Hand-over note: butt hinge for interior doors

The customer makes heavy timber doors for houses and small hotels, and hangs each on three 4 x 3 in butt hinges. Their present hinges wear: doors drop, dark dust marks the paint, and pins creep out. They want 30,000 new hinges a year.

**The door**
- Up to 914 mm wide, 2,286 mm tall and 60 kg. Top and bottom hinges sit 1.8 m apart.
- Mortises are never cut alike, so any one hinge may have to carry the whole weight.
- Doors fold back flat against the wall: 180 degrees at least.

**What it must fit**
- Square-cornered mortises, 101.6 mm long and 3 mm deep, in door and frame.
- 76.2 mm wide when open, with 1.6 mm between door and frame when closed.
- 5 mm wood screws with 90 degree countersunk heads.

**In use**
- One article for left-hand and right-hand doors.
- Up-and-down play of no more than 0.3 mm when new.
- After 200,000 openings, a door may have dropped by 0.5 mm at most, with no greasing after fitting.
- The pin must not creep out, whichever way up the hinge hangs.
- A fitter must be able to take the door down without touching the wood screws.
- Dry, heated rooms.

**Looks**
- It goes with brushed, yellow-gold lever handles. A scratch must not show another colour.
- The barrel should read as one smooth round column without an open seam. They want it slim: 14 mm across at most, and less is better.

# The design

**What one bad mortise does to a hinge**

Three hinges should share 60 kg, but the brief says one may get it all, so I design each for 600 N along the pin. The door also hangs out sideways. Its weight acts 457 mm from the hinges, which are 1.8 m apart, so the top hinge is pulled from the frame with 589 × 457 / 1,800 = 150 N. That pull is square to the leaves and arrives through the screws.

The mortises fix much of the rest. Each leaf is 101.6 mm tall, 3 mm thick and square-cornered, and reaches 38.1 mm from the pin's axis. Its inner face stands 0.8 mm off the axis, so two parallel leaves leave the 1.6 mm gap.

**A column that turns in slices**

The door's weight has to pass from a turning knuckle to a standing one. A plain washer is the simple answer. At a mean radius of 4.5 mm, opening to 90 degrees and back slides it 14 mm, or 2.8 km over 200,000 openings, under load and without fresh grease. I can't promise 0.5 mm of drop on that, and its wear is the dust the customer complains of. I choose balls between hardened races.

One article must suit both hands, so the hinge gets turned over and needs bearings that work in both directions. Three knuckles with two bearings would do it, each knuckle about 30 mm long. Five knuckles with four bearings spread the door leaf's hold on the pin over 55 mm instead of 30, and two bearings carry at a time. I take five. The frame leaf has the two end knuckles, 17.8 mm long, and the middle one. The door leaf has the two between. The inner three are 14.4 mm long, with 5.7 mm left for each bearing.

A stock thrust bearing for a 6 mm pin is 12 mm across. With clearance and a 0.5 mm ring to hide it, the barrel becomes about 13.2 mm. That is allowed, but it puts 21% more brass into the barrel's section, and the customer wants it slim. I make my own races and hold the barrel, rings and end tips to 12 mm. The price is 240,000 races a year to make.

**Balls in 5.7 mm**

Each unit has twelve bought 2 mm balls on an 8.5 mm circle, without a cage, between two identical races. A race is 1.5 mm thick with a groove 0.3 mm deep. The floor of the casing is 1.2 mm, so the unit is 1.2 + 1.5 + 1.4 + 1.5 = 5.6 mm long. That leaves 0.1 mm at each unit, and the door leaf can move 0.2 mm in all.

If one unit takes all 600 N, each ball carries 50 N. The usual static rating for grooved thrust bearings gives about 62 × 12 × 2² = 3 kN, five times the load. This needs hard steel, so the races are 100Cr6 at 60 HRC.

The brass casing hides the balls and holds the grease. Its ring is 5.45 mm long, so the outer race stands 0.15 mm proud and the ring never rubs on the frame leaf. A lip rolled over the outer race keeps the unit together. Below the floor is a sleeve, 8.03 mm across and 6 mm long, pressed into an 8 mm seat in the door leaf's knuckle. It centres the ring, keeps the unit on the door when the pin is out, and serves as the bush on the pin.

**A pin that stays until it is asked to go**

A headed loose pin is safe only one way up. A pin held only by the end tips is lost when a tip is. I press one end into the frame leaf instead. The pin is 5.9 mm stainless 304 wire in 6 mm bores. At one end, 8 mm of its length is swelled and knurled to 6.08 mm, and 5.5 mm of that grips an end knuckle.

The tips cover both ends on M7 x 0.75 stems. The fine pitch matters: its tapping drill is 6.25 mm, which lets the knurl through, while M7 x 1 would be drilled 6.0 mm and have its threads scraped by it. The pin is 85.6 mm long in 86.6 mm between the stems, so both heads seat. To take the door down, the fitter unscrews the tips and taps the pin out toward its knurled end.

**Sixty thousand leaves from one section**

Plated steel strip, curled round the pin, would make a 12 mm barrel too, but with a seam, and a scratch would show steel. Solid brass it is. A forging would need milling nearly all over for square edges and a flush barrel. An extruded and drawn CW617N profile has barrel and leaf in one section, and one die serves both leaves.

The profile has 0.5 mm blends where leaf meets barrel. Notches are milled across it, so their corners come out square. They reach 7 mm from the axis, which clears the other leaf's 6 mm barrel radius by 1 mm. Bores are drilled and reamed in a jig, 6 mm in the frame leaf and 8 mm in the door leaf.

Each leaf has four 5.7 mm screw holes in two rows 8.5 mm apart, so the screws don't all follow one line of grain. The 10 mm countersinks leave a land of 0.85 mm.

The door leaf's two necks are the weakest section. With the barrel taken as locked, which is harsher than a free pin, 150 N at the screws acts 18.4 mm from the end of the blend: 150 × 18.4 / (28.8 × 3² / 6) = 64 MPa. The frame leaf has 50 mm of neck and sees 37 MPa. Even soft extruded brass yields at about 150 MPa.

Tips are turned from free-cutting C360. Casings are turned from C260, which has no lead and bears the rolling of the lip. Races are cold formed, pierced, hardened, ground and polished. The pin is cut from wire that already has its running diameter, then headed and knurled. Leaves, tips and empty casings are brushed and lacquered, with fits and threads masked.

**Putting it together**

A race goes into the casing groove up, then grease and balls, then the second race, and the lip is rolled. Nothing is lacquered after that, because the unit has no seal. A unit is pressed into each end of both door knuckles, with the tool on the casing's rim and never on the race. The leaves are interleaved, the greased pin goes in plain end first, and a punch sends it 8 mm below the end face. The tips are screwed in by hand.

**Where it stands**

- Mortise, open width, door gap, screws: met, at 101.6 x 3 mm, 76.2 mm, 1.6 mm, and countersinks for the 5 mm screw.
- 60 kg on one hinge, with the 150 N pull: met, with 50 N on a ball and 64 MPa in the necks. The casing's floor is squeezed between knuckle and race over a ring from 8 to 9.6 mm, with 600 / 22 = 27 MPa.
- Swing: the loose hinge turns about 303 degrees from parallel, against the 180 asked. Folding flat on the wall isn't shown yet. With the notched edges flush with the door's face, the axis stands 7 mm out, which leaves 2 × 7 = 14 mm for the architrave. The customer must tell us its thickness; a thicker one needs the hinges set further out or a wider leaf.
- Either hand: met, with bearings facing both ways.
- Play when new: 0.2 mm as drawn. I estimate 0.08 to 0.26 mm across a lot, which is inside 0.3 mm but to be tested.
- Drop after 200,000 openings without greasing: to be tested.
- Pin creep: the knurl holds either way up; its grip is to be tested, also after a few removals.
- Taking the door down: met; the wood screws stay put.
- Colour and scratches: met, since every outer surface is solid brass.
- Smooth column, 14 mm at most: met, 12 mm throughout with no seam along it. A fine gap of 0.15 to 0.35 mm does run round the barrel at each bearing, so that the ring can turn.
- Dry rooms: met. The races would rust in wet ones.
- 30,000 a year: the processes suit it; not costed.

The weak spots are my own choices. Wire at the bottom of its tolerance could give the pin about 0.165 mm of play. Pressing in a tight sleeve may take an estimated 1.6 kN and bring the casing's floor near yield, so that press needs testing first. At its tightest, 8.034 mm in 8.000 mm, the sleeve also stretches the door leaf's knuckle to about 180 MPa at the bore, more than soft brass bears. Before release, the profile needs a harder drawn temper or the sleeve a lighter fit. The tips are smooth, without a drive, and only hand tight. They carry nothing, and losing one does not free the pin.

design.py (build123d, millimetres) builds the pieces and their assembly, and ends with product, the parts list, where each made piece names the folder of its shop programs. Its other words: bodies: what moves as one, the first standing still; joins: how the copies of a body hold; joints: a tree, each at 0 in the pose drawn; holds_by: the pair that keeps a setting, or hand, or load; stops: copies that meet at the end of a range; order: each copy with the way it comes from, and how far; show: about six seconds of the product at work; stands: false if it is held, hung or bolted down; mounted: what a wall, door or bench holds; set: formed after fitting; carries: the load of its use; yearly: how many are made in a year; spec: the ratings, loads, sizes and flows of such a product; tolerances: datums, sizes and fits that matter, by piece.

FILE: design.py
from math import asin, atan2, degrees, hypot, radians, tan

from build123d import *


# Leaves, both of one extruded profile: the pin's axis is x, and a leaf reaches toward -y with its back up
HEIGHT = 101.6          # fits a 4 in square-cornered mortise
REACH = 38.1            # axis to free edge: 3 in wide when open
LEAF_T = 3
LEAF_GAP = 1.6          # between parallel leaves
BARREL_D = 12
KNUCKLE_L = 14.4        # the three inner knuckles
BEARING_ROOM = 5.7
NOTCH = 7               # axis to the edge that passes the other leaf's knuckles
ROOT_R = 0.5            # blends of knuckle and leaf
HOLE_D = 5.7
HOLE_ROWS = [(38.5, 17.5), (13.5, 9)]       # from the middle, from the free edge
SINK_D = 10             # takes the 90 degree head of a 5 mm wood screw
BORE_D = 6              # for the pin
SEAT_D = 8              # through the door leaf's knuckles, for the casings' sleeves

# Tips and pin
TIP_H = 4.5
TIP_R = 0.5
SEAM = 0.2              # edge break under the head
THREAD_D, THREAD_P = 7, 0.75        # M7 x 0.75, done up by hand until the head seats
STEM_L = 7.5
RELIEF_D, RELIEF_L = 5.9, 1.5
STEM_CHAMFER = 0.5
SOCKET_L = STEM_L + 2 * THREAD_P    # tapped depth in the end knuckles
SOCKET_SINK_D = 7.5
CORE_D, CORE_L = THREAD_D - THREAD_P, SOCKET_L + 2 * THREAD_P   # tap drill
PIN_D = BORE_D - 0.1    # drawn wire, a greased running fit
PIN_L = HEIGHT - 2 * STEM_L - 1     # clear of both stems
PIN_CHAMFER = 0.5
KNURL_D, KNURL_L = BORE_D + 0.08, 8     # straight knurl, pressed into an end knuckle: holds either way up

# Bearing units, packed with grease; each is pressed into a knuckle of the door leaf by its casing's sleeve
END_PLAY = 0.2          # of the door leaf
UNIT_L = BEARING_ROOM - END_PLAY / 2            # from the knuckle to the outer race's boss
BALL_D, BALLS = 2, 12
TRACK_D = 8.5
GROOVE_R, GROOVE_DEPTH = 1.05, 0.3  # coined and barrel polished
RACE_D, RACE_BORE, RACE_R = 10.8, 6.2, 0.3
BOSS_D, BOSS_H = 9.6, 0.7           # bears on the casing's floor, or on the frame leaf through its mouth
CASING_L = 5.45         # shorter than the unit, so that it clears the frame leaf
CASING_EDGE = 0.1       # edge break
CUP_D, FLOOR_T = 11, 1.2            # the floor takes the press's force from the rim to the sleeve
MOUTH_D, LIP_T = 10, 0.35           # the lip keeps the outer race in and lets it turn
SLEEVE_D, SLEEVE_L = SEAT_D + 0.03, 6           # press fit; the pin runs in its bore
SLEEVE_BAND = [-0.011, 0.004]       # under and over: 8 r7, tight in any H7 seat
LEAD_L, LEAD_ANGLE = 0.6, 20        # leads the sleeve into its seat
NECK_D, NECK_L = 7.7, 1             # relief at the sleeve's root

R = BARREL_D / 2
FACE = LEAF_GAP / 2
BACK = FACE + LEAF_T
PITCH = KNUCKLE_L + BEARING_ROOM
END_KNUCKLE_L = HEIGHT / 2 - 2 * PITCH + KNUCKLE_L / 2
DOOR_KNUCKLES = [(s * PITCH, KNUCKLE_L) for s in (-1, 1)]       # middle, length
FRAME_KNUCKLES = [((END_KNUCKLE_L - HEIGHT) / 2, END_KNUCKLE_L), (0, KNUCKLE_L),
                  ((HEIGHT - END_KNUCKLE_L) / 2, END_KNUCKLE_L)]
HOLES = sorted((s * x, edge - REACH) for s in (-1, 1) for x, edge in HOLE_ROWS)
UNITS = [(x + s * length / 2, s) for x, length in DOOR_KNUCKLES for s in (-1, 1)]   # knuckle's face, way it looks
RACE_T = (UNIT_L - FLOOR_T - BALL_D) / 2 + GROOVE_DEPTH
TRACK_Z = (FLOOR_T + UNIT_L) / 2
LEAD_R = LEAD_L * tan(radians(LEAD_ANGLE))

LEAN = degrees(asin(R / hypot(REACH, BACK)) - atan2(BACK, REACH))
SHUT = 2 * degrees(atan2(FACE, REACH))                              # past parallel, until the free edges meet
SWING = SHUT + 360 - 2 * degrees(atan2(BACK, NOTCH))                # until the notched edges meet the backs
AXIS = Location((0, 0, R), (LEAN, 0, 0))
SCREWS = AXIS * Rot(SHUT, 0, 0) * Pos(0, sum(y for x, y in HOLES) / len(HOLES), BACK)   # middle of the door's four


def profile():
    with BuildSketch(Plane.YZ) as section:
        Circle(R)
        with Locations((0, FACE)):
            Rectangle(REACH, LEAF_T, align=(Align.MAX, Align.MIN))
        fillet(section.vertices().filter_by_position(Axis.X, -R, 0), ROOT_R)
    return section.sketch


def leaf(knuckles, bore):
    with BuildPart() as part:
        extrude(profile(), amount=HEIGHT / 2, both=True)
        with BuildSketch():
            Rectangle(HEIGHT, 2 * NOTCH)
            for x, length in knuckles:
                with Locations((x, 0)):
                    Rectangle(length, 2 * NOTCH, mode=Mode.SUBTRACT)
        extrude(amount=BARREL_D, both=True, mode=Mode.SUBTRACT)
        with Locations(Plane.YZ):
            Hole(bore / 2, HEIGHT)
        with Locations(*[Location((x, y, FACE), (180, 0, 0)) for x, y in HOLES]):
            CounterSinkHole(HOLE_D / 2, SINK_D / 2, LEAF_T, 90)
    return part.part


def make_door_leaf():
    return leaf(DOOR_KNUCKLES, SEAT_D)


def make_frame_leaf():
    with BuildPart() as part:
        add(leaf(FRAME_KNUCKLES, BORE_D))
        with Locations(*[Location((s * HEIGHT / 2, 0, 0), (0, s * 90, 0)) for s in (-1, 1)]):
            CounterSinkHole(THREAD_D / 2, SOCKET_SINK_D / 2, SOCKET_L, 90)
            Hole(CORE_D / 2, CORE_L)
    return part.part


def make_pin():
    """The knurled end is up."""
    with BuildPart() as part:
        Cylinder(PIN_D / 2, PIN_L)
        with Locations((0, 0, (PIN_L - KNURL_L) / 2)):
            Cylinder(KNURL_D / 2, KNURL_L)
        ends = part.faces().sort_by(Axis.Z)
        chamfer(ends[0].edges() + ends[-1].edges(), PIN_CHAMFER)
    return part.part


def make_tip():
    """The head stands on z = 0 and the stem points down."""
    with BuildPart() as part:
        with BuildSketch(Plane.XZ) as section:
            Polygon((0, TIP_H), (0, -STEM_L), (THREAD_D / 2, -STEM_L), (THREAD_D / 2, -RELIEF_L),
                    (RELIEF_D / 2, -RELIEF_L), (RELIEF_D / 2, 0), (R, 0), (R, TIP_H), align=None)
            fillet(section.vertices().group_by(Axis.X)[-1].sort_by(Axis.Y)[-1], TIP_R)
            chamfer(section.vertices().group_by(Axis.X)[-1].sort_by(Axis.Y)[0], SEAM)
            chamfer(section.vertices().group_by(Axis.Y)[0].sort_by(Axis.X)[-1], STEM_CHAMFER)
        revolve(axis=Axis.Z)
    return part.part


def make_race():
    """The boss stands on z = 0 and the groove looks up."""
    with BuildPart() as part:
        with BuildSketch(Plane.XZ) as section:
            Polygon((RACE_BORE / 2, 0), (BOSS_D / 2, 0), (BOSS_D / 2, BOSS_H), (RACE_D / 2, BOSS_H),
                    (RACE_D / 2, RACE_T), (RACE_BORE / 2, RACE_T), align=None)
            fillet(section.vertices().group_by(Axis.X)[-1], RACE_R)
            with Locations((TRACK_D / 2, RACE_T - GROOVE_DEPTH + GROOVE_R)):
                Circle(GROOVE_R, mode=Mode.SUBTRACT)
        revolve(axis=Axis.Z)
    return part.part


def make_casing():
    """A turned cup that stands on z = 0, its sleeve below, and its lip rolled in over the outer race."""
    with BuildPart() as part:
        with BuildSketch(Plane.XZ) as section:
            Polygon((BORE_D / 2, -SLEEVE_L), (SLEEVE_D / 2 - LEAD_R, -SLEEVE_L), (SLEEVE_D / 2, LEAD_L - SLEEVE_L),
                    (SLEEVE_D / 2, -NECK_L), (NECK_D / 2, -NECK_L), (NECK_D / 2, 0), (R, 0), (R, CASING_L),
                    (MOUTH_D / 2, CASING_L), (MOUTH_D / 2, CASING_L - LIP_T), (CUP_D / 2, CASING_L - LIP_T),
                    (CUP_D / 2, FLOOR_T), (BORE_D / 2, FLOOR_T), align=None)
            chamfer(section.vertices().group_by(Axis.X)[-1], CASING_EDGE)
        revolve(axis=Axis.Z)
    return part.part


def make_ball():
    with BuildPart() as part:
        Sphere(BALL_D / 2)
    return part.part


if __name__ == "__main__":
    race, casing, ball, tip = make_race(), make_casing(), make_ball(), make_tip()
    units = [AXIS * Location((x, 0, 0), (0, s * 90, 0)) for x, s in UNITS]
    races = [Pos(0, 0, FLOOR_T), Location((0, 0, UNIT_L), (180, 0, 0))]
    assembly = Compound(children=[
        AXIS * Rot(0, 180, 0) * make_frame_leaf(),  # Frame leaf-1
        AXIS * Rot(SHUT, 0, 0) * make_door_leaf(),  # Door leaf-1
        AXIS * Rot(0, 90, 0) * make_pin(),  # Pin-1
        *[AXIS * Rot(0, a, 0) * Pos(0, 0, HEIGHT / 2) * tip for a in (-90, 90)],  # Tip
        *[unit * casing for unit in units],  # Casing
        *[unit * place * race for unit in units for place in races],  # Race
        *[unit * Pos(0, 0, TRACK_Z) * place * ball for unit in units for place in PolarLocations(TRACK_D / 2, BALLS)],  # Ball
    ])

product = {
    "name": "Four-bearing brass butt hinge, 4 x 3 in",
    "yearly": 30000,
    "pieces": {
        "Frame leaf": {"folder": "frame_leaf", "material": "brass CW617N", "finish": "brushed brass",
                       "threads": [{"male": False, "d": THREAD_D, "pitch": THREAD_P, "from": [s * HEIGHT / 2, 0, 0],
                                    "to": [s * (HEIGHT / 2 - SOCKET_L), 0, 0]} for s in (-1, 1)]},
        "Door leaf": {"folder": "door_leaf", "material": "brass CW617N", "finish": "brushed brass"},
        "Pin": {"folder": "pin", "material": "stainless steel 304", "finish": "stainless steel"},
        "Tip": {"folder": "tip", "material": "brass C360", "finish": "brushed brass",
                "threads": [{"male": True, "d": THREAD_D, "pitch": THREAD_P,
                             "from": [0, 0, -RELIEF_L], "to": [0, 0, -STEM_L]}]},
        "Casing": {"folder": "casing", "material": "brass C260", "finish": "brushed brass", "set": True},
        "Race": {"folder": "race", "material": "bearing steel 100Cr6", "finish": "steel"},
        "Ball": {"bought": f"BALL {BALL_D}"},
    },
    "tolerances": {"Casing": {"features": [{"at": [SLEEVE_D / 2, 0, -SLEEVE_L / 2], "size": SLEEVE_BAND}]}},
    "bodies": {"frame": ["Frame leaf-1"],
               "door": ["Door leaf-1", *[f"Casing-{i + 1}" for i in range(len(UNITS))],
                        *[f"Race-{2 * i + 1}" for i in range(len(UNITS))]]},
    "joins": [["Pin-1", "Frame leaf-1", "press"],
              *[[f"Casing-{i + 1}", "Door leaf-1", "press"] for i in range(len(UNITS))]],
    # The range is that of the loose hinge; on a door, the frame and the wall end the swing sooner
    "joints": [{"name": "swing", "type": "hinge", "on": "frame", "moves": "door", "at": [0, 0, R],
                "axis": [-1, 0, 0], "range": [0, SWING], "holds_by": "hand"}],
    "stops": [{"joint": "swing", "at": at, "between": ["Door leaf-1", "Frame leaf-1"]} for at in (0, SWING)],
    # Each casing is lacquered while empty, greased before the balls go in, and rolled shut; the pin goes in greased
    "order": [
        *[{"group": f"bearing {i + 1}", "steps": [
            {"put": [f"Casing-{i + 1}"]},
            {"put": [f"Race-{2 * i + 1}"], "from": [s, 0, 0], "travel": 10},
            *[{"put": [f"Ball-{BALLS * i + n + 1}"], "from": [s, 0, 0], "travel": 10} for n in range(BALLS)],
            {"put": [f"Race-{2 * i + 2}"], "from": [s, 0, 0], "travel": 10}]} for i, (x, s) in enumerate(UNITS)],
        {"group": "door half", "steps": [
            {"put": ["Door leaf-1"]},
            *[{"put": [f"@bearing {i + 1}"], "path": [[s * (SLEEVE_L + 1), 0, 0], [0, 20, 0]]}
              for i, (x, s) in enumerate(UNITS)]]},
        {"put": ["Frame leaf-1"]},
        {"put": ["@door half"], "from": [0, 0, 1], "travel": 20},
        {"put": ["Pin-1"], "from": [1, 0, 0], "travel": HEIGHT},
        {"put": ["Tip-1"], "from": [-1, 0, 0], "travel": 10},
        {"put": ["Tip-2"], "from": [1, 0, 0], "travel": 10},
    ],
    "show": [{"move": {"swing": 90 + SHUT}, "seconds": 1.5}, {"move": {"swing": 180 + SHUT}, "seconds": 1.5},
             {"move": {"swing": 0}, "seconds": 3}],
    "stands": False,
    "mounted": ["Frame leaf-1"],    # in use: pin upright, four wood screws in each leaf
    "carries": [{"on": ["Door leaf-1"], "newtons": 600, "way": [-1, 0, 0]}],    # a 60 kg door, along the pin
    "spec": {"size": [HEIGHT + 2 * TIP_H, REACH + R, BARREL_D], "grams": 260,
             # The door's overhang, and a push on its face, come through the screws
             "loads": [{"on": "Door leaf-1", "newtons": 150, "way": way, "at": list(SCREWS.position)}
                       for way in ([0, 0, 1], [0, -1, 0])]},
}
